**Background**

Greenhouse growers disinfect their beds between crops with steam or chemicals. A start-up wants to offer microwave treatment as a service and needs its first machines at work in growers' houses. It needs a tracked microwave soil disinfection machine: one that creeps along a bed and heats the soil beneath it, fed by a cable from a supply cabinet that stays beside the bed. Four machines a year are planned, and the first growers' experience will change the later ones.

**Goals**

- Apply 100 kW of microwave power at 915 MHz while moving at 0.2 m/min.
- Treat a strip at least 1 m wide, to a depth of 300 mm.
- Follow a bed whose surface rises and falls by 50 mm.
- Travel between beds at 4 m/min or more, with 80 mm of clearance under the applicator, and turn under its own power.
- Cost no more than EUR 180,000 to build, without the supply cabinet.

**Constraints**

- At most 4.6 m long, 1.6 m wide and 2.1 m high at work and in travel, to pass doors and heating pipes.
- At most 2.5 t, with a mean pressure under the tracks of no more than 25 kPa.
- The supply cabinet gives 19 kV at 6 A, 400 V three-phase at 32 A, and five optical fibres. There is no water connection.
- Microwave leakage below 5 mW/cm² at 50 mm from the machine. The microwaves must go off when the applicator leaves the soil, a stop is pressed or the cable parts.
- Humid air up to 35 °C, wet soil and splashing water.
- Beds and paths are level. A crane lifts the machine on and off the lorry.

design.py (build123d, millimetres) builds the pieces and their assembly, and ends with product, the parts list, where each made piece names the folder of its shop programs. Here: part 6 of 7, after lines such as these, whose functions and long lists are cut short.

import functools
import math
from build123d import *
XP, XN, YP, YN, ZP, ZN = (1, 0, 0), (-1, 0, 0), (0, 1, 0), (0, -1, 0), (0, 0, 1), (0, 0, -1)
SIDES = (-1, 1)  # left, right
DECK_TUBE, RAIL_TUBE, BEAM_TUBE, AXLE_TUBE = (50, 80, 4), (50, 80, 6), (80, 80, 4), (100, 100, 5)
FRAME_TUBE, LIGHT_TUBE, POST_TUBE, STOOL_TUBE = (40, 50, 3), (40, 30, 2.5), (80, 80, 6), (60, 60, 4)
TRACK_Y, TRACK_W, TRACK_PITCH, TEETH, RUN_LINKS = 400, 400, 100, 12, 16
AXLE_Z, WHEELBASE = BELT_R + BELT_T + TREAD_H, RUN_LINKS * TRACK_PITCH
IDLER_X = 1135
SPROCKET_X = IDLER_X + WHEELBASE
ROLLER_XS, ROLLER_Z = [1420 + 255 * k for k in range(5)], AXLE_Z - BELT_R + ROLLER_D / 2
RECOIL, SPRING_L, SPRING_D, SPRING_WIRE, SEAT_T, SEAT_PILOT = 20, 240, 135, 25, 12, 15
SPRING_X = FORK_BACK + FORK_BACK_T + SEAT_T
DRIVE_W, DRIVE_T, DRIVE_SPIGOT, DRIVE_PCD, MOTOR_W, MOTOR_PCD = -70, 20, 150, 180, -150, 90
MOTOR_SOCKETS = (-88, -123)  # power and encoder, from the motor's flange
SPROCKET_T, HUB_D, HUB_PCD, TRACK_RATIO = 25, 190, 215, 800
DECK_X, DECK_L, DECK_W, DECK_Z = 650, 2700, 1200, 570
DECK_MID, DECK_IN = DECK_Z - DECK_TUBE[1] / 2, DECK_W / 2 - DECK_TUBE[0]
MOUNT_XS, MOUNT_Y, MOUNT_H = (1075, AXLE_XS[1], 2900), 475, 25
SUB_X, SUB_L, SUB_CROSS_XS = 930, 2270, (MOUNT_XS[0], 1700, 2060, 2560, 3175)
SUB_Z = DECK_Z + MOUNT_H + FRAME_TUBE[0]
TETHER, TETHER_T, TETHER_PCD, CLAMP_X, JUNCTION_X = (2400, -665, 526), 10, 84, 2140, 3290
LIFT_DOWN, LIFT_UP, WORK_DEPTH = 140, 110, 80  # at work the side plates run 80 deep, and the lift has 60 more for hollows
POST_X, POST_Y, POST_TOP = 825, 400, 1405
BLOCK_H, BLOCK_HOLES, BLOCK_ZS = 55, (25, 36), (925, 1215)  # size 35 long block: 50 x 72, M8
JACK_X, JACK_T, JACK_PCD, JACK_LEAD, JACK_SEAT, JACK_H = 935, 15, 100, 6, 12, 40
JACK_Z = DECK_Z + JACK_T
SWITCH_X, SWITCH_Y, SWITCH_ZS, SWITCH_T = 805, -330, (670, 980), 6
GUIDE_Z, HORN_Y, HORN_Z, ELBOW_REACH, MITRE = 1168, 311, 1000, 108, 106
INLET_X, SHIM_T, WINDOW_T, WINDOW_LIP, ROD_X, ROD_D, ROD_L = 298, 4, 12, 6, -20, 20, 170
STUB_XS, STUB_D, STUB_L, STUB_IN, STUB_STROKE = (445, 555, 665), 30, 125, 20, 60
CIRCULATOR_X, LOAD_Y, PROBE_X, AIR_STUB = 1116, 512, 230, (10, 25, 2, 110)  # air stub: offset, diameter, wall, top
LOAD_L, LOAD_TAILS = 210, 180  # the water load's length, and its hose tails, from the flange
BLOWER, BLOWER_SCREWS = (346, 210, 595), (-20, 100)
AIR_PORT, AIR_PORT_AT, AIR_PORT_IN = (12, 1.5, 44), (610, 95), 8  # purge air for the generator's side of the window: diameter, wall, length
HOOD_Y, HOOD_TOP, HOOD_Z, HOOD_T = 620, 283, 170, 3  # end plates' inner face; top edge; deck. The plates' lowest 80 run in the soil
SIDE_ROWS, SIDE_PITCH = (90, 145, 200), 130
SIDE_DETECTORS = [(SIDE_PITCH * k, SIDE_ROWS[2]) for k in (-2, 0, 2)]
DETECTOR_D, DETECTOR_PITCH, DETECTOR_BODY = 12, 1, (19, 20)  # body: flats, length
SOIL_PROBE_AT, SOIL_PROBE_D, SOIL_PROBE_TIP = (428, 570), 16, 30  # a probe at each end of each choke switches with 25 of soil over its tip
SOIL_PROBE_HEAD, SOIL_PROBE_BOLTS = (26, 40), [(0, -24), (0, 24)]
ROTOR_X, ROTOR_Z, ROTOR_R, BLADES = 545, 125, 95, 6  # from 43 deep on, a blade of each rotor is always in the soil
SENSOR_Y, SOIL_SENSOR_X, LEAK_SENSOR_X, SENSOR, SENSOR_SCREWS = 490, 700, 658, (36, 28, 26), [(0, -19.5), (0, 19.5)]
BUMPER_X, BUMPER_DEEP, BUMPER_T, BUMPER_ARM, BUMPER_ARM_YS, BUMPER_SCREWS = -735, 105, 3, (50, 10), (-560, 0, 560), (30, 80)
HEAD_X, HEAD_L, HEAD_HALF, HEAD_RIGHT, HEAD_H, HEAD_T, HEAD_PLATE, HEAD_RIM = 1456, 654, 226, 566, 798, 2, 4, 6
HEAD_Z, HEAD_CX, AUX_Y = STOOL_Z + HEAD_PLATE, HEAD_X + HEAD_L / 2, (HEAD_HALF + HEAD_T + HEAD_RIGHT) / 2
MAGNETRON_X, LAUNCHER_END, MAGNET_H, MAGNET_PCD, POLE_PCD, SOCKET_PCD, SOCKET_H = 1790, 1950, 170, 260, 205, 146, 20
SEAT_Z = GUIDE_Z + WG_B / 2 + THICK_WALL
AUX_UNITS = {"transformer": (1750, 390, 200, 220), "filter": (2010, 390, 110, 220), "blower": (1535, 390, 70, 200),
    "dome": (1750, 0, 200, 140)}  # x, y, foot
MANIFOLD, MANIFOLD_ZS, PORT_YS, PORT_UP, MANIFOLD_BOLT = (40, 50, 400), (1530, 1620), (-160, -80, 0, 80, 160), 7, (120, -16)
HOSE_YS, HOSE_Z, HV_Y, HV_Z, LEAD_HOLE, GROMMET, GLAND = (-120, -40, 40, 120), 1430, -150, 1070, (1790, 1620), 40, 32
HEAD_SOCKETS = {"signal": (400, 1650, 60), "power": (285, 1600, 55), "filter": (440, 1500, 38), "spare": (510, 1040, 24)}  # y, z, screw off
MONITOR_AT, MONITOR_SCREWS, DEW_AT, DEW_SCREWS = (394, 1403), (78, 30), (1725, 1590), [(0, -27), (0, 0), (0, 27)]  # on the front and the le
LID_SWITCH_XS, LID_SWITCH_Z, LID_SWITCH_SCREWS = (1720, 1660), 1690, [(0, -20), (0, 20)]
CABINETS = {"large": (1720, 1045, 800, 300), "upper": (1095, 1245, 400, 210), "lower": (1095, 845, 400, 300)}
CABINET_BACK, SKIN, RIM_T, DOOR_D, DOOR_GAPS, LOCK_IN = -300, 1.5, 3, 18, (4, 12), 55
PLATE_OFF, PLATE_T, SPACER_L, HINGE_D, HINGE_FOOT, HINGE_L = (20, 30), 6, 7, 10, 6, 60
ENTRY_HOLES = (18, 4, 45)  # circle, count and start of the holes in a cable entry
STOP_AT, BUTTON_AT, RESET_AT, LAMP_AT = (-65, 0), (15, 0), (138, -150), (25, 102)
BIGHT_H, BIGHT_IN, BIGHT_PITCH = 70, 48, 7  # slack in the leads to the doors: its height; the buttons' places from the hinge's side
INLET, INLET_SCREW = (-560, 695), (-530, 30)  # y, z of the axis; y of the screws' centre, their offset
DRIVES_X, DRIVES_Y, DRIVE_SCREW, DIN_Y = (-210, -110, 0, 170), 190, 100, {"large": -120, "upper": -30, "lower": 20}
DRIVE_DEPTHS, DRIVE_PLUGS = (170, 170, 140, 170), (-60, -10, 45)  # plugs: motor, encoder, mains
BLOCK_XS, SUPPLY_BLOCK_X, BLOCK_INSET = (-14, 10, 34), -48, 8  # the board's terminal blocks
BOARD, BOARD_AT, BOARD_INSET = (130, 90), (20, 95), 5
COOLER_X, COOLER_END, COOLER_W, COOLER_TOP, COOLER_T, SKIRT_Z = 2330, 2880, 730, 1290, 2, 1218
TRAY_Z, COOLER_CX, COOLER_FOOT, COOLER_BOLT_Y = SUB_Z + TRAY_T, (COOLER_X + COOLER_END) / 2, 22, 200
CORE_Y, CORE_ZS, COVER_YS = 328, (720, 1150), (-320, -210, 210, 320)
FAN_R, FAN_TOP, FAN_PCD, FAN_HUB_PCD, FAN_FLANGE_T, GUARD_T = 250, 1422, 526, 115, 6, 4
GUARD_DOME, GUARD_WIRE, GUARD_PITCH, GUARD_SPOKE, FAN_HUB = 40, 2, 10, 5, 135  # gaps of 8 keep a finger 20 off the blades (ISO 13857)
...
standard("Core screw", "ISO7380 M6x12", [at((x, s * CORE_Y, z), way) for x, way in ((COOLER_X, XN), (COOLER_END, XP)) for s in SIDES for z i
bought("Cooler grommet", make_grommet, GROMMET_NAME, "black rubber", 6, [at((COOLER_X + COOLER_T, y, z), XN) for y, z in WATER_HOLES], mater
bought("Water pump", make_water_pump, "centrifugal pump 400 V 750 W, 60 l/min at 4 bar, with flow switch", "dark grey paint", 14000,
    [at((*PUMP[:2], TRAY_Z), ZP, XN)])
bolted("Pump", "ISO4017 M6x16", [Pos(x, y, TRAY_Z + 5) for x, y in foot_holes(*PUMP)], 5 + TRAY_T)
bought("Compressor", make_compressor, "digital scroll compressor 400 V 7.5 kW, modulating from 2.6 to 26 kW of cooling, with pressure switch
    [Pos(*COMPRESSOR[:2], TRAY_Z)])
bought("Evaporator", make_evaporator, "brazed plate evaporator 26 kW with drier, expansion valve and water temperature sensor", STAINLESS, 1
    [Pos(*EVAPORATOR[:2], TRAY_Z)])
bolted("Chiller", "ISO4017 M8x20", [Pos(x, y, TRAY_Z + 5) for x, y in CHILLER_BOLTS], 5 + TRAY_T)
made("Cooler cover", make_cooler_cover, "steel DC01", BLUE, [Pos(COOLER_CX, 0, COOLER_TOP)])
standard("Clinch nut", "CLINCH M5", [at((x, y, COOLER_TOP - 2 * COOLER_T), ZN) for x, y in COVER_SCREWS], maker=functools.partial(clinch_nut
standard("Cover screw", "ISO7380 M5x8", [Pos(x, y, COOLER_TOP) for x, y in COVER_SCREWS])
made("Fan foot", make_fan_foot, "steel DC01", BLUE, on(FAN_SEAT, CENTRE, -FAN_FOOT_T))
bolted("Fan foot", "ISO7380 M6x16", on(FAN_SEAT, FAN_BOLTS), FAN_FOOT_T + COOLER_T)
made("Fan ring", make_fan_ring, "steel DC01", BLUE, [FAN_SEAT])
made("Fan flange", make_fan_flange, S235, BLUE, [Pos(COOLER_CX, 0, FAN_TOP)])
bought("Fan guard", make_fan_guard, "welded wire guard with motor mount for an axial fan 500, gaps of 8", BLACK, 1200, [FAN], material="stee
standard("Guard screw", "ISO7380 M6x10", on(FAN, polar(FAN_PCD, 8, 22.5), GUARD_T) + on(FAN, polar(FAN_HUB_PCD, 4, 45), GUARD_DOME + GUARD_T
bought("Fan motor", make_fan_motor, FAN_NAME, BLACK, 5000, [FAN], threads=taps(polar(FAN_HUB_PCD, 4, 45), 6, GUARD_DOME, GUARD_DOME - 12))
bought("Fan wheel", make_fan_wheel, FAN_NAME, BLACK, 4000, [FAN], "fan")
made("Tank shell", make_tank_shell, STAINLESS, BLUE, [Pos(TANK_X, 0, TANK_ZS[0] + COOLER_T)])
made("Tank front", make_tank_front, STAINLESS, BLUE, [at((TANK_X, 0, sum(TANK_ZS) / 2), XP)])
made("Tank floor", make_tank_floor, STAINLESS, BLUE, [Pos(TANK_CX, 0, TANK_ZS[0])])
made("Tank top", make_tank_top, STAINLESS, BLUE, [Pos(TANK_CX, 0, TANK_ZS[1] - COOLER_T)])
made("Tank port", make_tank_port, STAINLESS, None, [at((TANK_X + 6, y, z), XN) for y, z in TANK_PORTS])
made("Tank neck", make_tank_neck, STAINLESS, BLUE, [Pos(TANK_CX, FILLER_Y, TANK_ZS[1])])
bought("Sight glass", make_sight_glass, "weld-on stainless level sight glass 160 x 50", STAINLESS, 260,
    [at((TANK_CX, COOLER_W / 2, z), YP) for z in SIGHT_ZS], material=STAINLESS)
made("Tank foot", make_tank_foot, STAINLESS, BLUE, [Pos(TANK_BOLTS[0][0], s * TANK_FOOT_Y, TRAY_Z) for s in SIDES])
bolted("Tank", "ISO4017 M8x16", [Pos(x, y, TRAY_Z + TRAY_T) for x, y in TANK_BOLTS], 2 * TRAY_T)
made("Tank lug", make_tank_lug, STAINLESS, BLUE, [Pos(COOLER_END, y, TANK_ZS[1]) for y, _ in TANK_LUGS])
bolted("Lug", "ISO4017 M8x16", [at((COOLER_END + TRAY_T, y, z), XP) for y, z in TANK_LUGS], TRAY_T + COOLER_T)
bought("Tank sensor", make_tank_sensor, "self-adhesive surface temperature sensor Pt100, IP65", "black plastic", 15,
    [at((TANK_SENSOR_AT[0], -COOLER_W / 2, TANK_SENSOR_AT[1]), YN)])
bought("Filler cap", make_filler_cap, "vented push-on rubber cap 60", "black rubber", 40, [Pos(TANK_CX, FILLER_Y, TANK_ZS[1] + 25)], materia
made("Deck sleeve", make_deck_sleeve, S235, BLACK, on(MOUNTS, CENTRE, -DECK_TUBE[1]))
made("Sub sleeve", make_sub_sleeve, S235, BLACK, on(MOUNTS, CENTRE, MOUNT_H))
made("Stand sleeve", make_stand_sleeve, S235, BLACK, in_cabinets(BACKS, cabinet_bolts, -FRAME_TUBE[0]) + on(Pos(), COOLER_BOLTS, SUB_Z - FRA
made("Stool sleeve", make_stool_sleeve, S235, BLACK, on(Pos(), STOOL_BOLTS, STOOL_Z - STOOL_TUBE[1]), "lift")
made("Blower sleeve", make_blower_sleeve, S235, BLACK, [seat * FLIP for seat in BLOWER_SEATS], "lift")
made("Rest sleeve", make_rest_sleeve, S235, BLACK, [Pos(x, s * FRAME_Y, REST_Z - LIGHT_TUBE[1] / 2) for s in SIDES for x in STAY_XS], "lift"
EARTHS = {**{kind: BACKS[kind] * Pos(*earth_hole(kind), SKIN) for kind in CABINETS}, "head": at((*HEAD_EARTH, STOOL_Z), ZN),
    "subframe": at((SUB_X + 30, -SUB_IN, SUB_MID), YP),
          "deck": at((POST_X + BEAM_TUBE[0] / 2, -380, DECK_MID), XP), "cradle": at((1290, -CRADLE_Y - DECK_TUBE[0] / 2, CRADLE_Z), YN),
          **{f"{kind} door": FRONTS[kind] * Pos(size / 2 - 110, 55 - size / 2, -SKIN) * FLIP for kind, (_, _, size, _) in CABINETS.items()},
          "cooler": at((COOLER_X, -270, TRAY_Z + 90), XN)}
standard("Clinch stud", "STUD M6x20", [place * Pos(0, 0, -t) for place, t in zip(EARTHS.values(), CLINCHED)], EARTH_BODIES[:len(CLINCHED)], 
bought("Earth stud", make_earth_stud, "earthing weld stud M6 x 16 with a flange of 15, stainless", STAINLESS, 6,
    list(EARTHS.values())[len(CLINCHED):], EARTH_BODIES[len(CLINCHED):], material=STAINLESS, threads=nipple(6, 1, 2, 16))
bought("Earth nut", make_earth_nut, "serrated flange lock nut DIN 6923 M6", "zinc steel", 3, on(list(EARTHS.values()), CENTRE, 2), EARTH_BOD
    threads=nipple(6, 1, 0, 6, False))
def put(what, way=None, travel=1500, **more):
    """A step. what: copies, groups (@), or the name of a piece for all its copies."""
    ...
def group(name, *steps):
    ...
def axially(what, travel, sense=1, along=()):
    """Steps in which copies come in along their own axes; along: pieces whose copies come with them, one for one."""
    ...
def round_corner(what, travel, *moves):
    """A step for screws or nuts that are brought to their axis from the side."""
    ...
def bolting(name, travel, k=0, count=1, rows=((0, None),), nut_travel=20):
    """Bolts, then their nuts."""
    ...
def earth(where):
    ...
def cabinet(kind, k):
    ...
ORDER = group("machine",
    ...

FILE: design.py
    # cooler
    group("tray", put("Cooler tray"), put("Water pump", ZP),
        [round_corner(bolt, 18, (0, 40 * s, 0)) for bolt, s in zip(copies("Pump bolt"), SIDES * 2)], put("Pump nut", ZN, 20),
        put(["Compressor", "Evaporator"], ZP), bolting("Chiller", 40)), put("@tray", ZP),
    group("cooler", put("Cooler front"), put(share("Clinch nut", 0), ZN, 30), put("Cooler grommet", XN), earth("cooler"), put("Cooler core", XP),
        put("Cooler rear", XP), put(share("Clinch nut", 1), ZN, 30), axially("Core screw", 30)), put("@cooler", ZP),
    [round_corner(share("Cooler bolt", k), 60, (-26 * s, 0, 0)) for k, s in enumerate(SIDES)], put("Cooler nut", ZN, 20),
    group("tank", put("Tank shell"), put("Tank front", XN), put("Tank floor", ZN), put("Tank top", ZP), put("Tank port", XN), put("Tank neck", ZP),
        put("Tank foot", ZN), put("Tank lug", ZP), put("Sight glass", YP), put("Tank sensor", YN, 50), put("Filler cap", ZP)),
    put("@tank", path=[[65, 0, 0], [0, 0, 1000]]), bolting("Tank", 100), bolting("Lug", 40),
    group("cover", put("Cooler cover"), group("fan ring", put("Fan foot"), put("Fan ring", ZP), put("Fan flange", ZP)), put("@fan ring", ZP),
        bolting("Fan foot", 40), put("Fan guard", ZP), put(["Fan motor", "Fan wheel"], ZN),
        put("Guard screw", ZP, 30)), put("@cover", ZP), put("Cover screw", ZP, 30),
    # cabinets and connectors
    put(["Cable clamp", "Junction box"], YN), put("Deck screw", ZP, 60), cabinet("large", 0), put("Door buffer", XN, 100),
    cabinet("lower", 2), cabinet("upper", 1),
    put("Power plug", path=[[-50, 0, 0], [0, -500, 0]]), put("Tether socket", ZP), bolting("Tether", 60), put("Tether plug", ZN, 100))["steps"]

# ---------------------------------------------------------------- axes


def joint(name, kind, parent, point, axis, **more):
    return {"name": name, "type": kind, "on": parent, "moves": name, "at": list(point), "axis": list(axis), **more}


JOINTS, COUPLES, STOPS, SPRINGS, DRIVES = [], [], [], [], []
for k, s in enumerate(SIDES):
    y, n = s * TRACK_Y, k + 1
    JOINTS += [joint(SPROCKETS[k], "hinge", "chassis", (SPROCKET_X, y, AXLE_Z), YN),
        joint(MOTORS[k], "hinge", "chassis", (SPROCKET_X, y + s * MOTOR_W, AXLE_Z), YN),
               joint(FORKS[k], "slide", "chassis", (IDLER_X, y, AXLE_Z), XP, range=[0, RECOIL]),
               joint(IDLERS[k], "hinge", FORKS[k], (IDLER_X, y, AXLE_Z), YN),
               *(joint(ROLLERS[k * len(ROLLER_XS) + i], "hinge", "chassis", (x, y, ROLLER_Z), YN) for i, x in enumerate(ROLLER_XS)),
               joint(ROTORS[k], "hinge", "lift", (s * ROTOR_X, 0, ROTOR_Z), YN)]
    COUPLES += [{"follows": MOTORS[k], "drive": SPROCKETS[k], "ratio": -TRACK_RATIO, "between": [f"Drive sun-{n}", f"Drive hub-{n}"], "unit": True},
                {"follows": IDLERS[k], "drive": SPROCKETS[k], "between": [share("Idler disc", k)[0], f"Sprocket-{n}"], "belt": f"Track belt-{n}"},
                *({"follows": body, "drive": SPROCKETS[k], "between": [roller, f"Sprocket-{n}"], "belt": f"Track belt-{n}"}
                    for roller in share("Roller", k) for body in ROLLERS if roller in BODIES[body])]
    STOPS += [{"joint": FORKS[k], "at": 0, "between": [f"Fork back-{n}", share("Rod nut", k)[0]]},
        {"joint": FORKS[k], "at": RECOIL, "between": [f"Spring seat-{n}", share("Rod nut", k)[1]]}]
    SPRINGS += [{"copy": f"Recoil spring-{n}", "from": [FORKS[k], [SPRING_X, y, AXLE_Z]], "to": ["chassis", [SPRING_X + SPRING_L, y, AXLE_Z]]}]
    # 2.39 N m x 800 x 0.8; the peak is the reducer's limit. 1 deg/s gives the working speed of 0.2 m/min.
    DRIVES += [{"joint": SPROCKETS[k], "by": [f"Track motor-{n}", f"Track rotor-{n}"], "rated": 1500, "peak": 3500, "speed": 22.5, "brake": True}]
JOINTS += [joint("lift", "slide", "chassis", (POST_X, 0, sum(BLOCK_ZS) / 2), ZP, range=[-LIFT_DOWN, LIFT_UP]),
    joint("lift screw", "hinge", "chassis", (JACK_X, 0, JACK_Z), ZP),
           joint("fan", "hinge", "chassis", (COOLER_CX, 0, FAN_TOP), ZP)]
COUPLES += [{"follows": "lift screw", "drive": "lift", "ratio": -360 / JACK_LEAD, "between": ["Lead screw-1", "Lead nut-1"], "unit": True}]
STOPS += [{"joint": "lift", "at": -LIFT_DOWN, "between": ["Lead nut-1", "Jack housing-1"]},
    {"joint": "lift", "at": LIFT_UP, "between": ["Lead nut-1", "Screw stop-1"]}]
# The lift's motor gives 1.88 N m x 30 x 0.72 = 40 N m; the screw, at 0.3 efficiency, makes 12.5 kN of that.
DRIVES += [{"joint": "lift", "by": ["Lift gearmotor-1", "Lift output-1"], "rated": 12000, "peak": 20000, "speed": 9, "brake": True},
           {"joint": "fan", "by": ["Fan motor-1", "Fan wheel-1"], "rated": 5, "peak": 10, "speed": 8400}]
for k, (name, x) in enumerate(zip(STUB_BODIES, STUB_XS), 1):
    JOINTS += [joint(name, "slide", "lift", (x, 0, STUB_Z), ZP, range=[-STUB_IN, STUB_STROKE - STUB_IN])]
    STOPS += [{"joint": name, "at": end, "between": [f"Stub rod-{k}", f"Stub actuator-{k}"]} for end in JOINTS[-1]["range"]]
    DRIVES += [{"joint": name, "by": [f"Stub actuator-{k}", f"Stub rod-{k}"], "rated": 100, "peak": 200, "speed": 5}]

# Once its locks are turned, each door swings until it meets its rim, its buffer or its neighbour.
DOOR_SWINGS = {"large": (180, "Large door-1", "Large rim-1"), "upper": (95.5, "Upper door-1", "Door buffer-1"),
    "lower": (144, "Lower door-1", "Large door-1")}
for k, (kind, (swing, *meeting)) in enumerate(DOOR_SWINGS.items()):
    JOINTS += [joint(DOORS[k], "hinge", "chassis", HINGES[2 * k].position, ZP, range=[0, swing],
        after={name: 90 for name, (where, _) in LOCKS.items() if where == kind}, holds_by="hand")]
    STOPS += [{"joint": DOORS[k], "at": 0, "between": [f"{kind.title()} door-1", (copies("Large rim") + copies("Small rim"))[k]]},
        {"joint": DOORS[k], "at": swing, "between": meeting}]
for k, (name, (kind, place)) in enumerate(LOCKS.items(), 1):
    JOINTS += [joint(name, "hinge", f"{kind} door", place.position, YN, range=[0, 90], holds_by=[f"Lock insert-{k}", f"Lock housing-{k}"])]
    STOPS += [{"joint": name, "at": end, "between": JOINTS[-1]["holds_by"]} for end in (0, 90)]

# ---------------------------------------------------------------- cables and hoses


def cable(d, finish, *way, radius=None):
    """A cable along corners, which are rounded to four diameters. A body's name in the way holds the corners after it; nothing holds those after SAG."""
    body, spots = "chassis", []
    for each in way:
        if isinstance(each, str):
            body = each
        else:
            spots.append((body, Vector(*each)))
    legs = [b - a for (_, a), (_, b) in zip(spots, spots[1:])]
    room = [leg.length * (0.95 if k in (0, len(legs) - 1) else 0.48) for k, leg in enumerate(legs)]
    through = [(*spots[0], legs[0])]
    for k, (body, corner) in enumerate(spots[1:-1]):
        cut = min((radius or 4 * d) * tan(legs[k].get_angle(legs[k + 1]) / 2), room[k], room[k + 1])
        through += [(body, corner + leg.normalized() * (sense * max(cut, 1)), leg) for sense, leg in zip(SIDES, legs[k:])] if body != SAG else []
    through.append((*spots[-1], legs[-1]))
    return {"d": d, "finish": finish,
        "through": [[body, [round(v, 1) for v in point], [round(v, 3) for v in leg.normalized()]] for body, point, leg in through]}


def sagging(start, end, drop, onto="lift"):
    """A length that hangs free between the chassis and the lifted frame, with slack for the whole stroke."""
    return [start, SAG, ((start[0] + end[0]) / 2, (start[1] + end[1]) / 2, (start[2] + end[2]) / 2 - drop), onto, end]


PLATE_Y, SAG = CABINET_BACK - SKIN - SPACER_L - PLATE_T, "sag"
LEAD, SERVO_LEAD, SIGNAL, EARTH = "black rubber", "#e8641b rubber", "grey rubber", "#8fb021 rubber"
AIR_HOSE, COLD_HOSE, WARM_HOSE = "#8b8fa3 rubber", "#b9bcc8 rubber", "#4a4d58 rubber"


def grommet(kind, k, slot, inside, outside):
    """Corners before and behind a cabinet's k-th grommet, which has room for four cables."""
    (x, z, _, _), (u, v), (du, dv) = CABINETS[kind], cable_holes(kind)[k], polar(*ENTRY_HOLES)[slot]
    return [(x + u + du, y, z + v + dv) for y in (inside, outside)]


def terminal(name, along, side=-1, reach=45):
    """From a terminal on a module's lower or upper face, straight away from it."""
    kind, x, (_, high, _), _, _ = MODULES[name]
    x, z = CABINETS[kind][0] + x + along, CABINETS[kind][1] + DIN_Y[kind] + side * high / 2
    return [(x, PLATE_Y - 22, z), (x, PLATE_Y - 22, z + side * reach)]


def drive_plug(k, row, reach=45):
    """From a plug on the front of the k-th drive."""
    x, z, y = CABINETS["large"][0] + DRIVES_X[k], CABINETS["large"][1] + DRIVES_Y + DRIVE_PLUGS[row], PLATE_Y - DRIVE_DEPTHS[k] - 14
    return [(x, y, z), (x, y - reach, z)]


def drive_socket(k, along, deep, reach=45):
    """From a control socket in the underside of the k-th drive."""
    x, z = CABINETS["large"][0] + DRIVES_X[k] + along, CABINETS["large"][1] + DRIVES_Y - 88
    return [(x, PLATE_Y - deep, z), (x, PLATE_Y - deep, z - reach)]


def from_module(name, along, k, slot, lane):
    """From a module out through a grommet, to a lane behind the cabinets."""
    kind = MODULES[name][0]
    start, (inside, outside) = terminal(name, along), grommet(kind, k, slot, PLATE_Y - 40, lane)
    return [*start[:1 if start[1][2] < inside[2] + 80 else 2], inside, outside]


def from_drive(number, row, k, slot, lane):
    """From a drive down behind the door and out through a grommet."""
    start = drive_plug(number, row, 35 + 14 * row)
    return [*start, (*start[1][:2], 1100), *grommet("large", k, slot, start[1][1], lane)]


def board_terminal(along, reach=45):
    """From a terminal block on the tuner board, straight away from it."""
    x, y, z = (BOARD_PLACE * Pos(along, BLOCK_INSET - BOARD[1] / 2, 1.6)).position
    return [(x, y, z), (x, y - reach, z)]


def from_board(k, lane):
    """From the k-th stub's terminal block, down in front of the modules and out through the upper cabinet's last grommet."""
    start = board_terminal(BLOCK_XS[k], 110 - 9 * k)
    return [*start, *grommet("upper", 3, k + 1, start[1][1], lane)]


def bridge(d, finish, start, end):
    """A link inside a cabinet, between two terminals."""
    return cable(d, finish, *start, *reversed(end))


def below(way, z, *more):
    """A way carried on from its last corner, first straight up or down to a height."""
    return [*way, (*way[-1][:2], z), *more]


def valve_tail(manifold, port, reach):
    """From a valve on the supply manifold (0) or a flow monitor on the return manifold (1), straight out."""
    x, y, z = HEAD_X - MANIFOLD[0] - 85, PORT_YS[port], MANIFOLD_ZS[manifold] + PORT_UP
    return ["lift", (x, y, z), (x - reach, y, z)]


def to_door(kind, z):
    """A loop beside a door's hinge, at a height."""
    x, _, size, deep = CABINETS[kind]
    return [(x + size / 2 - 60, PLATE_Y - 45, z), f"{kind} door", (x + size / 2 - 60, CABINET_BACK - deep + 75, z)]


def to_button(start, point, deep, lane):
    """From a terminal to the back of a button, by a bight beside the upper door's hinge that lets the door open. lane: its place among the bights."""
    centre, height, size, depth = CABINETS["upper"]
    x, y, z = centre + point[0], CABINET_BACK - depth + deep, height + point[1]
    side, low = centre + size / 2 - BIGHT_IN - BIGHT_PITCH * lane, start[-1][2]
    back, front, top = PLATE_Y - 45, y + 30, max(low, z) + BIGHT_H
    along_door = [(side, front, z)] if side > x else []
    return cable(5, SIGNAL, *start, (side, back, low), (side, back, top), "upper door", (side, front, top), *along_door, (x, front, z), (x, y, z))


SOCKET_TOP, PLUG_END, CLAMP_Y, CLAMP_Z = TETHER[2] + TETHER_T + 40, INLET_WALL - 275, -DECK_IN - DECK_TUBE[0] / 2, DECK_Z + 28
UNDER_SUB = DECK_Z + MOUNT_H / 2
(FILAMENT_X, FILAMENT_Z), (COIL_X, COIL_Z), (FILTER_X, FILTER_Z), (DUCT_X, DUCT_Z) = PARTITION_HOLES
UNIT_Y, TRANSFORMER_X = AUX_UNITS["transformer"][1], AUX_UNITS["transformer"][0]


def fibres(d, way, aside):
    """On from behind the cabinets, under the subframe to the tether's socket."""
    x, y = TETHER[0] + aside, -540 - aside
    return cable(d, SIGNAL, *below(way, UNDER_SUB, (way[-1][0] + 150, y, UNDER_SUB), (2330, y, UNDER_SUB), (x, -610, 630), (x, TETHER[1] + 18, 630),
        (x, TETHER[1] + 18, SOCKET_TOP)))


TETHER_LEADS = [
    cable(32, LEAD, (*TETHER[:2], TETHER[2] + TETHER_T - 225), (*TETHER[:2], 170), (2520, -860, 16), (2600, -1350, 16), (3000, -1700, 16),
        (2550, -2350, 16), (1850, -2950, 16), (650, -2450, 16), (-50, -2290, 16), (-700, -2290, 16), radius=700),
    cable(18, SERVO_LEAD, (TETHER[0] + 10, TETHER[1], SOCKET_TOP), (TETHER[0] + 10, TETHER[1], 820), SAG, (2140, -600, 840), "lift",
        (2275, HV_Y - 110, HV_Z - 40), (2255, HV_Y, HV_Z), (FILTER_X + 5, HV_Y, HV_Z), (FILTER_X, 60, FILTER_Z),
          (FILTER_X, UNIT_Y - 45, FILTER_Z), (FILTER_X, UNIT_Y - 45, HEAD_Z + 270)),
    cable(20, LEAD, (TETHER[0] - 12, TETHER[1], SOCKET_TOP), (TETHER[0] - 12, TETHER[1], 720), (2270, -610, 720), (2230, CLAMP_Y, CLAMP_Z),
        (1900, CLAMP_Y, CLAMP_Z), (1750, CLAMP_Y, DECK_Z + 11), (900, CLAMP_Y, DECK_Z + 11), (730, -660, DECK_Z + 15), (700, -665, 400), (600, -665, 310),
          (455, -660, 420), (455, -600, 550), (540, *INLET), (PLUG_END, *INLET), radius=130),
    fibres(6, from_module("Fibre converter", 0, 6, 0, -240), 0),
    fibres(4, from_module("Arc trip", 3, 4, 2, -240), -10),
    fibres(5, below(from_module("Interlock link", 0, 3, 0, -250), 1000, (1290, -250, 900)), 10)]

MOTOR_BREAKERS = ("Blower breaker", "Fan breaker", "Pump breaker", "Compressor starter")
CABINET_WIRING = [
    cable(14, LEAD, (INLET_WALL, INLET_SCREW[0], INLET[1]), (1000, INLET_SCREW[0], INLET[1]),
        (terminal("Main breaker", 0)[0][0], -420, INLET[1] + 20), *reversed(terminal("Main breaker", 0))),
    bridge(9, LEAD, terminal("Main breaker", 4, 1), terminal("Main contactor", 12, 1)),
    bridge(7, LEAD, terminal("Main breaker", -8, 1, 30), terminal("Control breaker", -10, 1, 30)),
    cable(7, LEAD, *terminal("Control breaker", 0, -1, 30), (1020, -410, 790), (1020, -410, 990), *reversed(terminal("Power supply", 0, 1, 62))),
    cable(11, LEAD, *from_module("Main contactor", -10, 1, 0, -215), *reversed(from_module("Drive breaker", 0, 0, 0, -215))),
    cable(11, LEAD, *terminal("Main breaker", 20, 1, 80), (1100, -440, 985), (1100, -440, 760), *grommet("lower", 0, 0, -400, -202),
        *reversed(from_module("Terminal strip", -10, 0, 1, -202))),
    cable(7, SIGNAL, *from_module("Power supply", 12, 2, 0, -228), *reversed(from_module("Terminal strip", -30, 1, 0, -228))),
    *(bridge(9, LEAD, terminal("Terminal strip", 34 - 12 * k, 1, 90 + 12 * k), terminal(name, 0, 1, 120 + 12 * k - MODULES[name][2][1] / 2)) for k,
        name in enumerate(MOTOR_BREAKERS)),
    cable(5, SIGNAL, *terminal("Terminal strip", 30, -1, 70), (1990, -450, 790), tuple((FAN_VENT * Pos(0, 0, -85)).position),
        tuple((FAN_VENT * Pos(0, 0, -55)).position)),
    cable(7, SIGNAL, *from_module("Power supply", -12, 2, 1, -240), *reversed(from_module("Signal terminals", 22, 2, 0, -240))),
    cable(6, SIGNAL, *from_module("Main contactor", 12, 1, 1, -240), *reversed(from_module("Safety relay", 14, 0, 0, -240))),
    cable(9, SIGNAL, *from_module("Signal terminals", 0, 2, 1, -228), (1330, -228, 800), *reversed(from_module("PLC", -65, 0, 2, -228))),
    bridge(6, SIGNAL, terminal("Safety relay", 14, 1, 20), terminal("Signal terminals", -25, 1, 45)),
    to_button(terminal("Safety relay", -14, 1, 22), STOP_AT, 50, 0),
    to_button(terminal("Signal terminals", -10, 1, 30), BUTTON_AT, 45, 1),
    to_button(terminal("Signal terminals", 5, 1, 40), LAMP_AT, 45, 2),
    to_button(terminal("Signal terminals", 30, -1, 30), RESET_AT, 45, 2),
    bridge(6, SIGNAL, board_terminal(SUPPLY_BLOCK_X), terminal("Safety relay", -30, 1, 22)),
    bridge(5, SIGNAL, terminal("Safety relay", 36, 1, 16), terminal("Interlock link", 0, 1, 16)),
    cable(7, SIGNAL, *from_module("Safety relay", 38, 1, 3, -235), (1400, -235, 800), *reversed(grommet("large", 1, 1, PLATE_Y - 120, -235)),
        *reversed(drive_socket(0, 5, 120))),
    *(bridge(6, SIGNAL, drive_socket(k, 25, 120), drive_socket(k + 1, 5, 120)) for k in range(3)),
    cable(5, SIGNAL, *from_module("Safety relay", 42, 2, 2, -246), (1420, -246, 780), *reversed(from_module("Blower breaker", -14, 3, 3, -246))),
    bridge(7, SIGNAL, terminal("PLC", 45, 1, 80), terminal("Blower breaker", -14, 1, 55)),
    *(bridge(5, SIGNAL, terminal(one, 8, 1, 25), terminal(other, -8, 1, 25)) for one, other in zip(MOTOR_BREAKERS, MOTOR_BREAKERS[1:])),
    bridge(5, SIGNAL, terminal("PLC", 50, 1, 25), terminal("Arc trip", 0, 1, 25)),
    bridge(9, LEAD, terminal("Terminal strip", 10, -1, 85), terminal("Magnet breaker", 0, -1, 72)),
    bridge(7, SIGNAL, terminal("Terminal strip", -30, 1, 60), terminal("PLC", 60, 1, 40)),
    bridge(6, SIGNAL, terminal("PLC", 72, -1, 30), terminal("Fibre converter", -14, -1, 30)),
    cable(6, SIGNAL, *terminal("PLC", 30, 1, 70), *to_door("large", 1060), (2040, -525, 1300), (1742, -525, 1300), (1742, -555, 1300)),
    *(cable(9, LEAD, *start, (drive_plug(k, 2)[0][0] + 20, -545, 1090), (drive_plug(k, 2)[0][0], -545, drive_plug(k, 2)[0][2]), drive_plug(k, 2)[0])
        for k, start in enumerate([*(terminal("Drive breaker", 12 * k - 18, 1, 40 + 10 * k) for k in range(3)), terminal("Magnet breaker", 0, 1, 70)])),
    *(cable(6, SIGNAL, *terminal("PLC", 20 * k - 65, 1, 100 + 10 * k), *reversed(drive_socket(k, -20, 60, 37))) for k in range(4))]


def track_lead(k, row):
    """Power with brake (0) or encoder (1), from a servo drive to its socket on a track motor."""
    s, lane = SIDES[k], 25 + 30 * row
    socket = (SPROCKET_X + 62, s * (TRACK_Y + MOTOR_W + MOTOR_SOCKETS[row]), AXLE_Z)
    way = from_drive(k, row, 4 + k, row, -215)
    return cable((11, 7)[row], (SERVO_LEAD, SIGNAL)[row],
        *below(way, 465, (way[-1][0] + 80, s * lane, 465), (2880, s * lane, 465), (2880, socket[1], 330), (2880, *socket[1:]), socket))

def to_head(way, y, z, deep):
    """On from behind the cabinets to a socket on the head's front."""
    lane = way[-1][1]
    return [*way[:-1], *sagging(way[-1], (1370, lane, 830), 190), (1400, -185, 990), (1390, y, 990), (1350, y, z - 160), (1350, y, z), (HEAD_X - deep, y, z)]


LID_SOCKET_Y = HEAD_SOCKETS["signal"][0] - 40
MACHINE_WIRING = [
    *(track_lead(k, row) for k in range(2) for row in range(2)),
    cable(11, SERVO_LEAD, *below(from_drive(2, 0, 2, 0, -215), UNDER_SUB, (1300, -60, UNDER_SUB), (1200, 175, UNDER_SUB),
        (JACK_X - 22, 175, UNDER_SUB), (JACK_X - 22, 175, DECK_Z - 24))),
    cable(7, SIGNAL, *below(from_drive(2, 1, 2, 1, -200), UNDER_SUB, (1330, -30, UNDER_SUB), (1200, 385, UNDER_SUB), (JACK_X + 50, 385, UNDER_SUB),
        (JACK_X + 50, 385, DECK_Z - 62), (JACK_X + 50, 345, DECK_Z - 62))),
    *(cable(5, SIGNAL, *below(from_module("PLC", -45 + 12 * k, 1, 2 + k, -245), 660 - 8 * k, (880, -245, 660 - 8 * k), (870 + 10 * k, SWITCH_Y, z),
        (SWITCH_X + 30, SWITCH_Y, z))) for k, z in enumerate(SWITCH_ZS)),
    *(cable(7, SIGNAL, *from_board(k, -215 + 10 * k), *sagging((1200, -215 + 10 * k, 860), (880, -215 + 10 * k, 900), 150), (x, -120 + 10 * k, 890),
        (x, -28.5, 890)) for k, x in enumerate(STUB_XS)),
    cable(11, LEAD, *to_head(from_drive(3, 0, 3, 0, -215), *HEAD_SOCKETS["power"][:2], 36)),
    cable(8, SIGNAL, *to_head(from_module("PLC", 45, 3, 1, -200), *HEAD_SOCKETS["signal"][:2], 30)),
    cable(6, SIGNAL, *to_head(from_module("Safety relay", 30, 1, 1, -222), LID_SOCKET_Y, HEAD_SOCKETS["signal"][1], 30)),
    *(cable(6, SIGNAL, *from_module(name, -3, 2, 2 + k, -238 + 8 * k)[:-1],
        *sagging(grommet("large", 2, 2 + k, 0, -238 + 8 * k)[1], (1335 - 15 * k, -190, 810), 170), (1350 - 15 * k, -190, 1340),
        (CIRCULATOR_X + s * PROBE_X, -110, 1340), (CIRCULATOR_X + s * PROBE_X, 0, 1340), (CIRCULATOR_X + s * PROBE_X, 0, GUIDE_Z + WG_OUT + 64))
      for k, (s, name) in enumerate(zip(SIDES, ("PLC", "Arc trip")))),
    cable(9, LEAD, *from_module("Blower breaker", 0, 3, 2, -165), *sagging((1670, -165, 700), (1350, -165, 810), 170), (1000, -165, 810),
        (880, -180, 910), (400, -180, 910), (BLOWER[0] - 95, 30, 790), (BLOWER[0] - 95, 30, BLOWER[2] + 55)),
    cable(9, LEAD, *below(from_module("Fan breaker", 0, 6, 1, -215), 660, (2190, -215, 660), (2190, -215, 800), (2315, -215, 900),
        (2315, -215, FAN_TOP + 25), (COOLER_CX - 120, -80, FAN_TOP + GUARD_DOME + 20), (COOLER_CX, 0, FAN_TOP + GUARD_DOME + 40),
        (COOLER_CX, 0, FAN_TOP + FAN_FLANGE_T + GUARD_DOME))),
    cable(6, LEAD, *from_module("PLC", 15, 5, 3, -225), (2170, -225, 740), (2190, -372, 1040), (2480, -372, 855), (2750, -372, 745),
        (TANK_SENSOR_AT[0] - TANK_SENSOR[0] / 2, -COOLER_W / 2 - TANK_SENSOR[2] / 2, TANK_SENSOR_AT[1]), radius=150),
    cable(10, LEAD, *from_module("Pump breaker", 0, 6, 2, -170), (2260, -60, 720), (2260, *WATER_HOLES[3]), (PUMP[0] - 150, *WATER_HOLES[3])),
    cable(11, LEAD, *from_module("Compressor starter", 0, 6, 3, -190), (2200, *WATER_HOLES[2]), (COMPRESSOR[0] - 150, *WATER_HOLES[2])),
    cable(7, SIGNAL, *from_module("PLC", 58, 5, 2, -180), (2250, -50, 735), (2250, WATER_HOLES[3][0], WATER_HOLES[3][1] + 9),
        (PUMP[0] - 150, WATER_HOLES[3][0], WATER_HOLES[3][1] + 9)),
    cable(6, SIGNAL, (PUMP[0] + 115, PUMP[1] - 75, TRAY_Z + 100), (PUMP[0] + 115, 0, TRAY_Z + 100), (EVAPORATOR[0], -40, 760),
        (EVAPORATOR[0], EVAPORATOR[1] + 56, 760)),
    cable(5, SIGNAL, (2430, COMPRESSOR[1] + 50, 800), (2430, -15, 800), (EVAPORATOR[0], -15, 800), (EVAPORATOR[0], EVAPORATOR[1] + 56, 800)),
    cable(5, SIGNAL, *below(from_module("Safety relay", -14, 0, 1, -248), SUB_Z + 20, (1150, -248, SUB_Z + 20), (1150, -248, UNDER_SUB),
        (1250, -540, UNDER_SUB - 7), (3200, -540, UNDER_SUB - 7), (3235, -540, DECK_Z + 28), (JUNCTION_X - 26, -540, DECK_Z + 28))),
    cable(8, LEAD, (JUNCTION_X - 15, -550, DECK_Z + 50), (3210, -550, 700), (3215, -550, 810), (3340, -550, 850), (3420, -550, 730),
        (3400, -550, 620), (DECK_END + FRAME_TUBE[0] + 8, -550, DECK_MID + 11), radius=90),
    cable(5, SIGNAL, *from_module("Safety relay", 0, 0, 2, -240), *sagging((1040, -240, 850), (780, -240, 920), 140), (610, -240, 900),
        (598, -430, 890), (598, -430, 320), (598, -530, 300), (500, -590, HOOD_TOP + 4), (-640, -590, HOOD_TOP + 4), (BUMPER_X - 8, -590, HOOD_TOP - 10),
          (BUMPER_X - 8, -590, BUMPER_Z - 4))]


def sensor_lead(end, side, x, outer=False, reach=30):
    """From the inner or outer face of a sensor at the hood's front (-1) or rear (1)."""
    sense = 1 if outer else -1
    return [(end * x, side * (SENSOR_Y + sense * (SENSOR[1] / 2 + away)), SENSOR_Z) for away in (0, reach)]


def probe_lead(end, side, way, reach=40):
    """From the head of a soil probe, sideways."""
    (x, y), head = SOIL_PROBE_AT, SOIL_PROBE_HEAD[0] / 2
    return [(end * x + way[0] * (head + away), side * y + way[1] * (head + away), SIDE_ROWS[2]) for away in (0, reach)]


def detector_lead(point, side, sense):
    """The front (-1) or rear (1) of a side detector's body."""
    return point[0] + sense * (DETECTOR_BODY[0] - 1) / 2, side * DETECTOR_Y, point[1]


def flow_lead(k, side, reach=30):
    """From a side of the k-th flow monitor."""
    along, over, half = FLOW_HEAD
    return [tuple((RETURN_PORTS[k] * Pos(over, side * (half + away), along)).position) for away in (0, reach)]


SENSOR_Z, BAR_TOP, DETECTOR_Y = BUMPER_Z - BUMPER_ARM[1] - 18, HOOD_TOP + 4, HOOD_Y - DETECTOR_BODY[1] + 5
SENSOR_CHAINS = [
    cable(6, SIGNAL, *from_module("Safety relay", 22, 1, 0, -230), *sagging((1060, -230, 850), (780, -230, 930), 140), (620, -230, 910),
        (608, -420, 900), (608, -420, 320), (SOIL_SENSOR_X, -430, 290), *reversed(sensor_lead(1, -1, SOIL_SENSOR_X, reach=45))),
    *(cable(5, SIGNAL, "lift", *sensor_lead(e, s, SOIL_SENSOR_X, True), *reversed(sensor_lead(e, s, LEAK_SENSOR_X, True))) for e in SIDES for s in SIDES),
    cable(5, SIGNAL, "lift", *sensor_lead(1, -1, LEAK_SENSOR_X), (ARM_X + 4, -380, 260), (ARM_X + 4, 380, 260), *reversed(sensor_lead(1, 1, LEAK_SENSOR_X))),
    cable(5, SIGNAL, "lift", *sensor_lead(1, 1, SOIL_SENSOR_X), (SOIL_SENSOR_X, 440, BAR_TOP), (500, 590, BAR_TOP), (-560, 590, BAR_TOP),
        (-590, 430, BAR_TOP), (-610, 430, SENSOR_Z + 12), (-SOIL_SENSOR_X, 430, SENSOR_Z), sensor_lead(-1, 1, SOIL_SENSOR_X)[0]),
    cable(5, SIGNAL, "lift", sensor_lead(-1, 1, LEAK_SENSOR_X)[0], sensor_lead(-1, -1, LEAK_SENSOR_X)[0]),
    cable(5, SIGNAL, "lift", *sensor_lead(-1, -1, SOIL_SENSOR_X, reach=46), (-620, -430, SENSOR_Z + 12), (-590, -430, BAR_TOP), (-440, -430, BAR_TOP),
        *reversed(probe_lead(-1, -1, (0, 1)))),
    *(cable(5, SIGNAL, "lift", *probe_lead(e, s, (-e, 0)), (e * 340, s * DETECTOR_Y, SIDE_ROWS[2]), detector_lead(SIDE_DETECTORS[1 + e], s, e))
        for e in SIDES for s in SIDES),
    *(cable(5, SIGNAL, "lift", detector_lead(one, s, 1), detector_lead(other, s, -1)) for s in SIDES for one, other in zip(SIDE_DETECTORS, SIDE_DETECTORS[1:])),
    cable(5, SIGNAL, "lift", *(probe_lead(1, s, (0, -s))[0] for s in SIDES)),
    cable(6, SIGNAL, *from_module("Safety relay", -30, 1, 2, -238), *sagging((1120, -238, 1040), (1380, -196, 1100), 170), (1380, -196, 1560),
        *reversed(flow_lead(0, -1, 23))),
    *(cable(5, SIGNAL, "lift", flow_lead(k, 1)[0], flow_lead(k + 1, -1)[0]) for k in range(len(PORT_YS) - 1))]


def lug(where, way, reach=45):
    """From an earth stud, sideways."""
    tip = (EARTHS[where] * Pos(0, 0, 10)).position
    return [tuple(tip + Vector(way) * each) for each in (3, reach)]


def door_strap(kind):
    """From a cabinet's stud along its floor, and by a bight beside the hinge to the door's stud."""
    x, z, size, deep = CABINETS[kind]
    low, hinge, back, front = z - size / 2 + 20, x + size / 2 - 75, -370, CABINET_BACK - deep + 70
    stud = lug(f"{kind} door", (0.6, 0.8, 0), 35)
    level = stud[0][2]
    return cable(5, EARTH, *lug(kind, (0.5, -0.7, -0.5), 45), (x + 60 - size / 4, back, low), (hinge, back, low), (hinge, back, level + BIGHT_H),
        f"{kind} door", (hinge, front, level + BIGHT_H), (hinge, front, level), *reversed(stud))


EARTH_WIRES = [
    cable(7, EARTH, (INLET_WALL, INLET_SCREW[0] + 11, INLET[1] - 4), (940, INLET_SCREW[0] + 11, INLET[1] - 4), (925, -360, 690), *reversed(lug("lower", XN))),
    cable(7, EARTH, *lug("lower", ZP, 30), *grommet("lower", 0, 1, -350, -232), *reversed(grommet("upper", 0, 3, -350, -232)),
        *reversed(lug("upper", XP, 30))),
    cable(7, EARTH, *lug("lower", XP, 30), *grommet("lower", 0, 3, -350, -188), *reversed(grommet("large", 0, 3, -350, -188)),
        *reversed(lug("large", XP, 40))),
    cable(7, EARTH, *lug("lower", (0.3, -0.95, 0), 60), *grommet("lower", 0, 2, -375, -235), (SUB_X + 75, -235, SUB_MID), *reversed(lug("subframe", XP))),
    cable(7, EARTH, *lug("subframe", XN, 70), *reversed(lug("deck", ZP, 60))),
    cable(7, EARTH, *lug("deck", YP, 120), *sagging((900, -225, 770), (1220, -190, 845), 170), *reversed(lug("cradle", XN, 35))),
    cable(7, EARTH, "lift", *lug("cradle", ZP, 75), (1380, -60, 915), *reversed(lug("head", XN, 70))),
    cable(7, EARTH, *lug("large", (0.6, -0.8, 0), 60), *grommet("large", 5, 3, -380, -232), (2200, -232, 700), *reversed(lug("cooler", (-0.6, 0.8, 0), 45))),
    *(door_strap(kind) for kind in CABINETS)]


def in_head(y, z, *more):
    return ["lift", (HEAD_X, y, z), (HEAD_X + 60, y, z), *more]


(POWER_Y, POWER_Z, _), MONITOR_FACE = HEAD_SOCKETS["power"], HEAD_X + HEAD_T + 30
HEAD_WIRING = [
    cable(14, SERVO_LEAD, "lift", (FILTER_X, UNIT_Y + 45, HEAD_Z + 270), (FILTER_X, UNIT_Y + 45, 1320), (TRANSFORMER_X + 50, UNIT_Y + 90, 1320),
        (TRANSFORMER_X + 50, UNIT_Y + 90, HEAD_Z + 255), (TRANSFORMER_X + 50, UNIT_Y + 15, HEAD_Z + 255)),
    *(cable(12, "#b3201c rubber", "lift", (TRANSFORMER_X + 50 * s, UNIT_Y, HEAD_Z + 285), (FILAMENT_X + 7 * s, UNIT_Y, FILAMENT_Z),
        (FILAMENT_X + 7 * s, 150, FILAMENT_Z), (MAGNETRON_X, 100, SEAT_Z + high), (MAGNETRON_X, y, SEAT_Z + high))
      for s, high, y in ((-1, 362, 42), (1, 388, 25))),
    cable(9, LEAD, *in_head(POWER_Y + 6, POWER_Z + 6, (1530, 325, 1540), (1540, 325, MONITOR_AT[1]), (MONITOR_FACE, 325, MONITOR_AT[1]))),
    cable(9, LEAD, "lift", (MONITOR_FACE, UNIT_Y, MONITOR_AT[1]), (1610, UNIT_Y, MONITOR_AT[1]), (1610, UNIT_Y, 1150), (TRANSFORMER_X - 95, UNIT_Y, 1150)),
    cable(5, SIGNAL, *in_head(HEAD_SOCKETS["signal"][0] + 7, HEAD_SOCKETS["signal"][1], (1525, 460, MONITOR_AT[1]), (MONITOR_FACE, 460, MONITOR_AT[1]))),
    cable(7, LEAD, *in_head(POWER_Y - 2, POWER_Z - 9, (COIL_X, POWER_Y + 10, COIL_Z - 9), (COIL_X, 190, COIL_Z - 9), (COIL_X, 190, HEAD_Z + 73),
        (AUX_UNITS["dome"][0] - 25, 100, HEAD_Z + 73), (AUX_UNITS["dome"][0] - 25, 35, HEAD_Z + 73))),
    cable(5, SIGNAL, *in_head(HEAD_SOCKETS["signal"][0], HEAD_SOCKETS["signal"][1] + 7, (COIL_X, 330, COIL_Z + 9), (COIL_X, 190, COIL_Z + 9),
        (1560, 190, DEW_AT[1]), (1560, -209, DEW_AT[1]), (DEW_AT[0] - 20, -209, DEW_AT[1]))),
    cable(7, LEAD, *in_head(POWER_Y + 6, POWER_Z - 6, (AUX_UNITS["blower"][0], UNIT_Y + 20, 1460), (AUX_UNITS["blower"][0], UNIT_Y + 20, HEAD_Z + 150))),
    cable(8, LEAD, *in_head(POWER_Y - 6, POWER_Z, (COIL_X, POWER_Y + 30, COIL_Z), (COIL_X, 170, COIL_Z), (COIL_X + 20, 100, COIL_Z - 40),
        (COIL_X + 20, 100, SEAT_Z + MAGNET_H))),
    cable(6, SIGNAL, *in_head(*HEAD_SOCKETS["signal"][:2], (COIL_X + 9, 320, COIL_Z), (COIL_X + 9, 170, COIL_Z), (MAGNETRON_X, 120, SEAT_Z + 220),
        (MAGNETRON_X, 44, SEAT_Z + 220))),
    cable(5, SIGNAL, *in_head(LID_SOCKET_Y, HEAD_SOCKETS["signal"][1], (LID_SWITCH_XS[1], 255, 1605),
        (LID_SWITCH_XS[1], 255, LID_SWITCH_Z - 35))),
    cable(5, SIGNAL, "lift", (COIL_X - 3, 265, LID_SWITCH_Z - 35), (COIL_X - 9, 265, COIL_Z), (COIL_X - 9, 190, COIL_Z),
        (LID_SWITCH_XS[0], 190, 1590), (LID_SWITCH_XS[0], 190, LID_SWITCH_Z - 35)),
    cable(25, AIR_HOSE, "lift", (AUX_UNITS["blower"][0], UNIT_Y - 48, HEAD_Z + 185), (DUCT_X, UNIT_Y - 48, DUCT_Z), (DUCT_X, 120, DUCT_Z),
        (1660, 0, SEAT_Z + 290), (MAGNETRON_X - 35, 0, SEAT_Z + 290))]

RISER_X, RISER_TOP, STUB_TOP = BLOWER[0] + BLOWER_PIPE[0], BLOWER[2] + BLOWER_PIPE[1], GUIDE_Z + AIR_STUB[3]
LOAD_TAIL, NIPPLE_Z, ELBOW_Y = LOAD_Y - WG_OUT - 35, GUIDE_Z + WG_OUT + 115, -MANIFOLD[2] / 2 - 27


def rod_tail(end):
    """From the elbow on the dividing rod's lower (-1) or upper (1) end, straight out."""
    return [(ROD_X + ROD_TAIL[0] + away, 0, GUIDE_Z + end * (ROD_L / 2 + ROD_TAIL[1])) for away in (0, 70)]


def to_head_hose(manifold, port, y, end):
    way = valve_tail(manifold, port, 60 + 70 * manifold)
    return [*way, (way[-1][0], y, HOSE_Z), (1560, y, HOSE_Z), *end]


def main_hose(manifold, *more):
    """From a manifold's elbow down, across under the waveguide and back to the cooler."""
    x, z, y = 1310 - 40 * manifold, MANIFOLD_ZS[manifold] + PORT_UP, 190 + 35 * manifold
    return ["lift", (BORE_X - 50, ELBOW_Y, z), (x, ELBOW_Y, z), (x, ELBOW_Y + 20, 930), (x + 20, y, 950),
        *sagging((x + 20, y, 800), (1760, y, 720), 190, "chassis"), (2130, y, 660), (2230, *WATER_HOLES[manifold]), *more]


HOSES = [
    *(cable(25, AIR_HOSE, "lift", (0, s * (HORN_Y + AIR_STUB[0]), STUB_TOP), (0, s * (HORN_Y + AIR_STUB[0]), 1405),
        (95 + 75 * s, 125 + 185 * s, 1465), (RISER_X - 14 * s, 232, 1405), (RISER_X - 14 * s, 232, RISER_TOP), radius=200) for s in SIDES),
    cable(16, AIR_HOSE, "lift", (RISER_X, 192, RISER_TOP), (RISER_X, 192, 1008), (*AIR_PORT_AT, 1008), (*AIR_PORT_AT, AIR_PORT_Z)),
    cable(14, COLD_HOSE, *valve_tail(0, 0, 100), (1150, -150, 1380), (600, -60, 1320), (230, 0, 1320), *reversed(rod_tail(1))),
    cable(14, WARM_HOSE, *valve_tail(1, 0, 150), (1100, -185, 1390), (600, -150, 1310), (220, -180, 1310), (220, -170, 1035), (200, -20, 1025),
        *reversed(rod_tail(-1))),
    *(cable(16, finish, *to_head_hose(k, 1, HOSE_YS[1 + k],
        [(1640, HOSE_YS[1 + k] / 2, SEAT_Z + 205), (MAGNETRON_X - 39, HOSE_YS[1 + k] / 2, SEAT_Z + 205)])) for k,
        finish in enumerate((COLD_HOSE, WARM_HOSE))),
    *(cable(16, finish, *to_head_hose(k, 3, HOSE_YS[3 - 3 * k], [(1600, HOSE_YS[3 - 3 * k], 1350), (MAGNETRON_X - 95, HOSE_YS[3 - 3 * k], 1350)]))
        for k, finish in enumerate((COLD_HOSE, WARM_HOSE))),
    *(cable(16, finish, *valve_tail(k, 2, 185 + 60 * k), (CIRCULATOR_X + 30 - 60 * k, 60, 1430), (CIRCULATOR_X + 30 - 60 * k, 60, NIPPLE_Z)) for k,
        finish in enumerate((COLD_HOSE, WARM_HOSE))),
    *(cable(20, finish, *valve_tail(k, 4, 90 + 80 * k), (1320, 215 + 30 * k, 1350), (1320, 215 + 30 * k, 990),
        (CIRCULATOR_X + 60 - 120 * k, 280, HORN_Z - LOAD_TAILS), (CIRCULATOR_X + 60 - 120 * k, LOAD_TAIL, HORN_Z - LOAD_TAILS)) for k,
        finish in enumerate((COLD_HOSE, WARM_HOSE))),
    cable(25, COLD_HOSE, *main_hose(0, (2480, *WATER_HOLES[0]), (PUMP[0] + 115, PUMP[1], WATER_HOLES[0][1]), (PUMP[0] + 115, PUMP[1], TRAY_Z + 210))),
    cable(25, WARM_HOSE, *main_hose(1, (2420, *WATER_HOLES[1]), (EVAPORATOR[0], 130, 1130), (EVAPORATOR[0], EVAPORATOR[1] + 56, 1130))),
    cable(25, COLD_HOSE, (EVAPORATOR[0] + 50, *TANK_PORTS[1]), (TANK_X - 54, *TANK_PORTS[1])),
    cable(25, COLD_HOSE, (TANK_X - 54, *TANK_PORTS[0]), (PUMP[0] + 200, *TANK_PORTS[0]))]

COIL_Y = CORE_Y - 26
REFRIGERANT_PIPES = [
    cable(16, "copper", (COMPRESSOR[0] - 116, COMPRESSOR[1], 1100), (2385, COMPRESSOR[1], 1100), (2385, -COIL_Y, 1100)),
    cable(16, "copper", (2390, -COIL_Y, 690), (2390, COIL_Y, 690)),
    cable(12, "copper", (EVAPORATOR[0], COIL_Y, 880), (EVAPORATOR[0], EVAPORATOR[1] + 56, 880)),
    cable(28, "copper", (EVAPORATOR[0] - 50, EVAPORATOR[1], 1050), (COMPRESSOR[0] + 116, COMPRESSOR[1], 1050))]

# Supply rails
#   19 kV 6 A from the supply cabinet off the vehicle: tether, orange lead, anode filter, filament transformer, magnetron's cathode;
#     it returns through launcher, saddles, head floor and the lead's screen. The tether's aramid cord is anchored in its plug.
#   400 V three-phase from the tether, 26 A at work: black lead, red inlet and the 32 A main breaker, on 4 mm2. From there to the terminal strip, which feeds
#     the four motor starters and the 10 A magnet breaker; to the 6 A control breaker; and through the main contactor to the 16 A drive breaker.
#   24 V 10 A from the power supply: PLC, touch panel, fibre converter, arc trip, safety relay, sensors, cabinet fan and brakes (by their drives).
#     The interlock link and the tuner board, which has a 4 A fuse and makes its own 5 V, have theirs from outputs of the safety relay.
#   Earth from the inlet to a stud in the lower cabinet, and on to studs in the other cabinets and on doors, subframe, deck, cradle, head and cooler.
# Motors and brakes; each mains lead has its own earth core, which also earths the fan's guard through bare screw seats
#   Track motors, 1.9 A rated and 5.7 A peak: a servo drive each; 4 x 1.5 + 2 x 0.75 mm2 for motor and brake, and an encoder cable.
#   Lift motor, 1.6 A rated and 3.2 A peak: lift inverter; 4 x 1.5 + 2 x 0.75 mm2 for motor and brake, and an encoder cable.
#   Stub actuators, 24 V 1 A: an A4988 each on the tuner board; 6 x 0.5 mm2 for the two coils and the home switch.
#   Fan 1.9 A, pump 1.9 A, air blower 1.1 A on 1.5 mm2, and compressor 14 A on 2.5 mm2: a breaker with contactor each. The PLC switches the coils,
#     and a delayed output of the safety relay feeds them; the compressor's also lies in series with its pressure switches and the pump's flow switch.
#   Electromagnet 5 A, filament transformer 6 A, cathode and dome blowers 1 A: magnet supply, through the head's filtered power socket.
#   Filament 12 V 115 A, at the cathode's potential: two silicone leads of 25 mm2, insulated for 30 kV.
# The tether's five fibres: two for data, two from the interlock link, one from the arc trip. A dark or broken one takes the 19 kV off.
# Inputs of the safety relay, each on a cable of its own that doesn't pass the PLC
#   Stop button, reset button, both safety edges, both lid switches; the hood's chain of four soil sensors and four leakage detectors at its corners,
#     four soil probes and six side detectors; the chain of five flow monitors; the magnet supply's ready contact (field, filament and both blowers' air).
#   It lights the interlock link, which holds the 19 kV supply's contactors in, only while all these are good: all four probes in soil, which they are with
#     the hood 55 deep (leaves don't switch them); less than 5 mW/cm2 at each corner; less than 0.5 at each side detector, which stands for 5 at 50 from
#     the side plate; and every branch of the water flowing and under 60 C. The ultrasonic sensors alone can't give the 19 kV.
#   A stop button, edge or lid also takes the drives' torque off, and drops the main contactor and the tuner board. The magnet supply lies ahead of that
#     contactor: it holds the field for 5 s more, and its blowers for 5 min, like fan, pump, air blower and compressor. Lost return flow stops the pump at once.
# The arc detector goes to the arc trip, whose fibre blocks the supply's inverter within microseconds.
# Inputs of the PLC, which sets the drives, magnet supply and tuner board by fieldbus and serial line, and can only withhold the 19 kV
#   Lift switches, directional coupler, magnetron's thermostat, filament monitor, dew point sensor, pump's flow switch, water and tank temperature.
#   It lowers the hood until the probes switch, takes the soil sensors' zero there, and steers by them to 80 deep; it tunes at 10 kW, holds the reflected
#     power under 10 kW, and wants the tracks moving. As the side detectors near their limit (in dry soil), it lowers power and speed together.
#   Unless the upper lift switch is covered, each track drive is held to 700 N m; a stall stops both tracks, and with them the 19 kV.
# Water, air and refrigerant
#   Tank, pump, supply manifold, the five heat sources side by side, return manifold, evaporator, tank: 60 l/min take up 26 kW with a rise of 6 K.
#     The valves are set to 25 l/min for the load, 20 for the anode, 7 for the circulator, and 4 each for magnet and rod. No branch has a valve in its return.
#   The compressor runs steadily and unloads to suit; it sends the heat through both coils into the fan's air.
#   The PLC holds the water between 18 and 25 C and 2 K over the dew point, so nothing sweats, and withholds the 19 kV if it can't.
#   The air blower keeps steam out of the guide on both sides of the window; its air leaves by the horns and by the launcher's end, as does the dome's.
CABLES = TETHER_LEADS + CABINET_WIRING + MACHINE_WIRING + SENSOR_CHAINS + EARTH_WIRES + HEAD_WIRING + HOSES + REFRIGERANT_PIPES

if __name__ == "__main__":
    SHAPES = {name: maker() for name, maker in MAKERS.items()}

    @functools.cache
    def placed(name):
        return [place * SHAPES[name] for place in PLACES[name]]

    @functools.cache
    def boxes(name):
        return {copy: shape.bounding_box(optimal=False) for copy, shape in zip(copies(name), placed(name))}

    def touch(a, b):
        return all(a_min <= b_max + 0.5 and b_min <= a_max + 0.5 for a_min, a_max, b_min, b_max in zip(a.min, a.max, b.min, b.max))

    def joins(pairs, how):
        return [[a, b, how] for name, others in pairs.items() for other in others for a, one in boxes(name).items() for b,
            two in boxes(other).items() if touch(one, two)]

    assembly = Compound(children=[
        *placed("Track outer plate"),  # Track outer plate
        *placed("Track inner plate"),  # Track inner plate
        *placed("Track top"),  # Track top
        *placed("Slide rail"),  # Slide rail
        *placed("Slide screw"),  # Slide screw
        *placed("Bulkhead"),  # Bulkhead
        *placed("Drive plate"),  # Drive plate
        *placed("Right drive plate"),  # Right drive plate
        *placed("Drive rib"),  # Drive rib
        *placed("Fork guide"),  # Fork guide
        *placed("Track pad"),  # Track pad
        *placed("Track hatch"),  # Track hatch
        *placed("Hatch screw"),  # Hatch screw
        *placed("Roller"),  # Roller
        *placed("Roller axle"),  # Roller axle
        *placed("Roller outer ring"),  # Roller outer ring
        *placed("Roller inner ring"),  # Roller inner ring
        *placed("Shield collar"),  # Shield collar
        *placed("Roller shim"),  # Roller shim
        *placed("Roller screw"),  # Roller screw
        *placed("Idler hub"),  # Idler hub
        *placed("Idler disc"),  # Idler disc
        *placed("Idler axle"),  # Idler axle
        *placed("Idler outer ring"),  # Idler outer ring
        *placed("Idler inner ring"),  # Idler inner ring
        *placed("Idler collar"),  # Idler collar
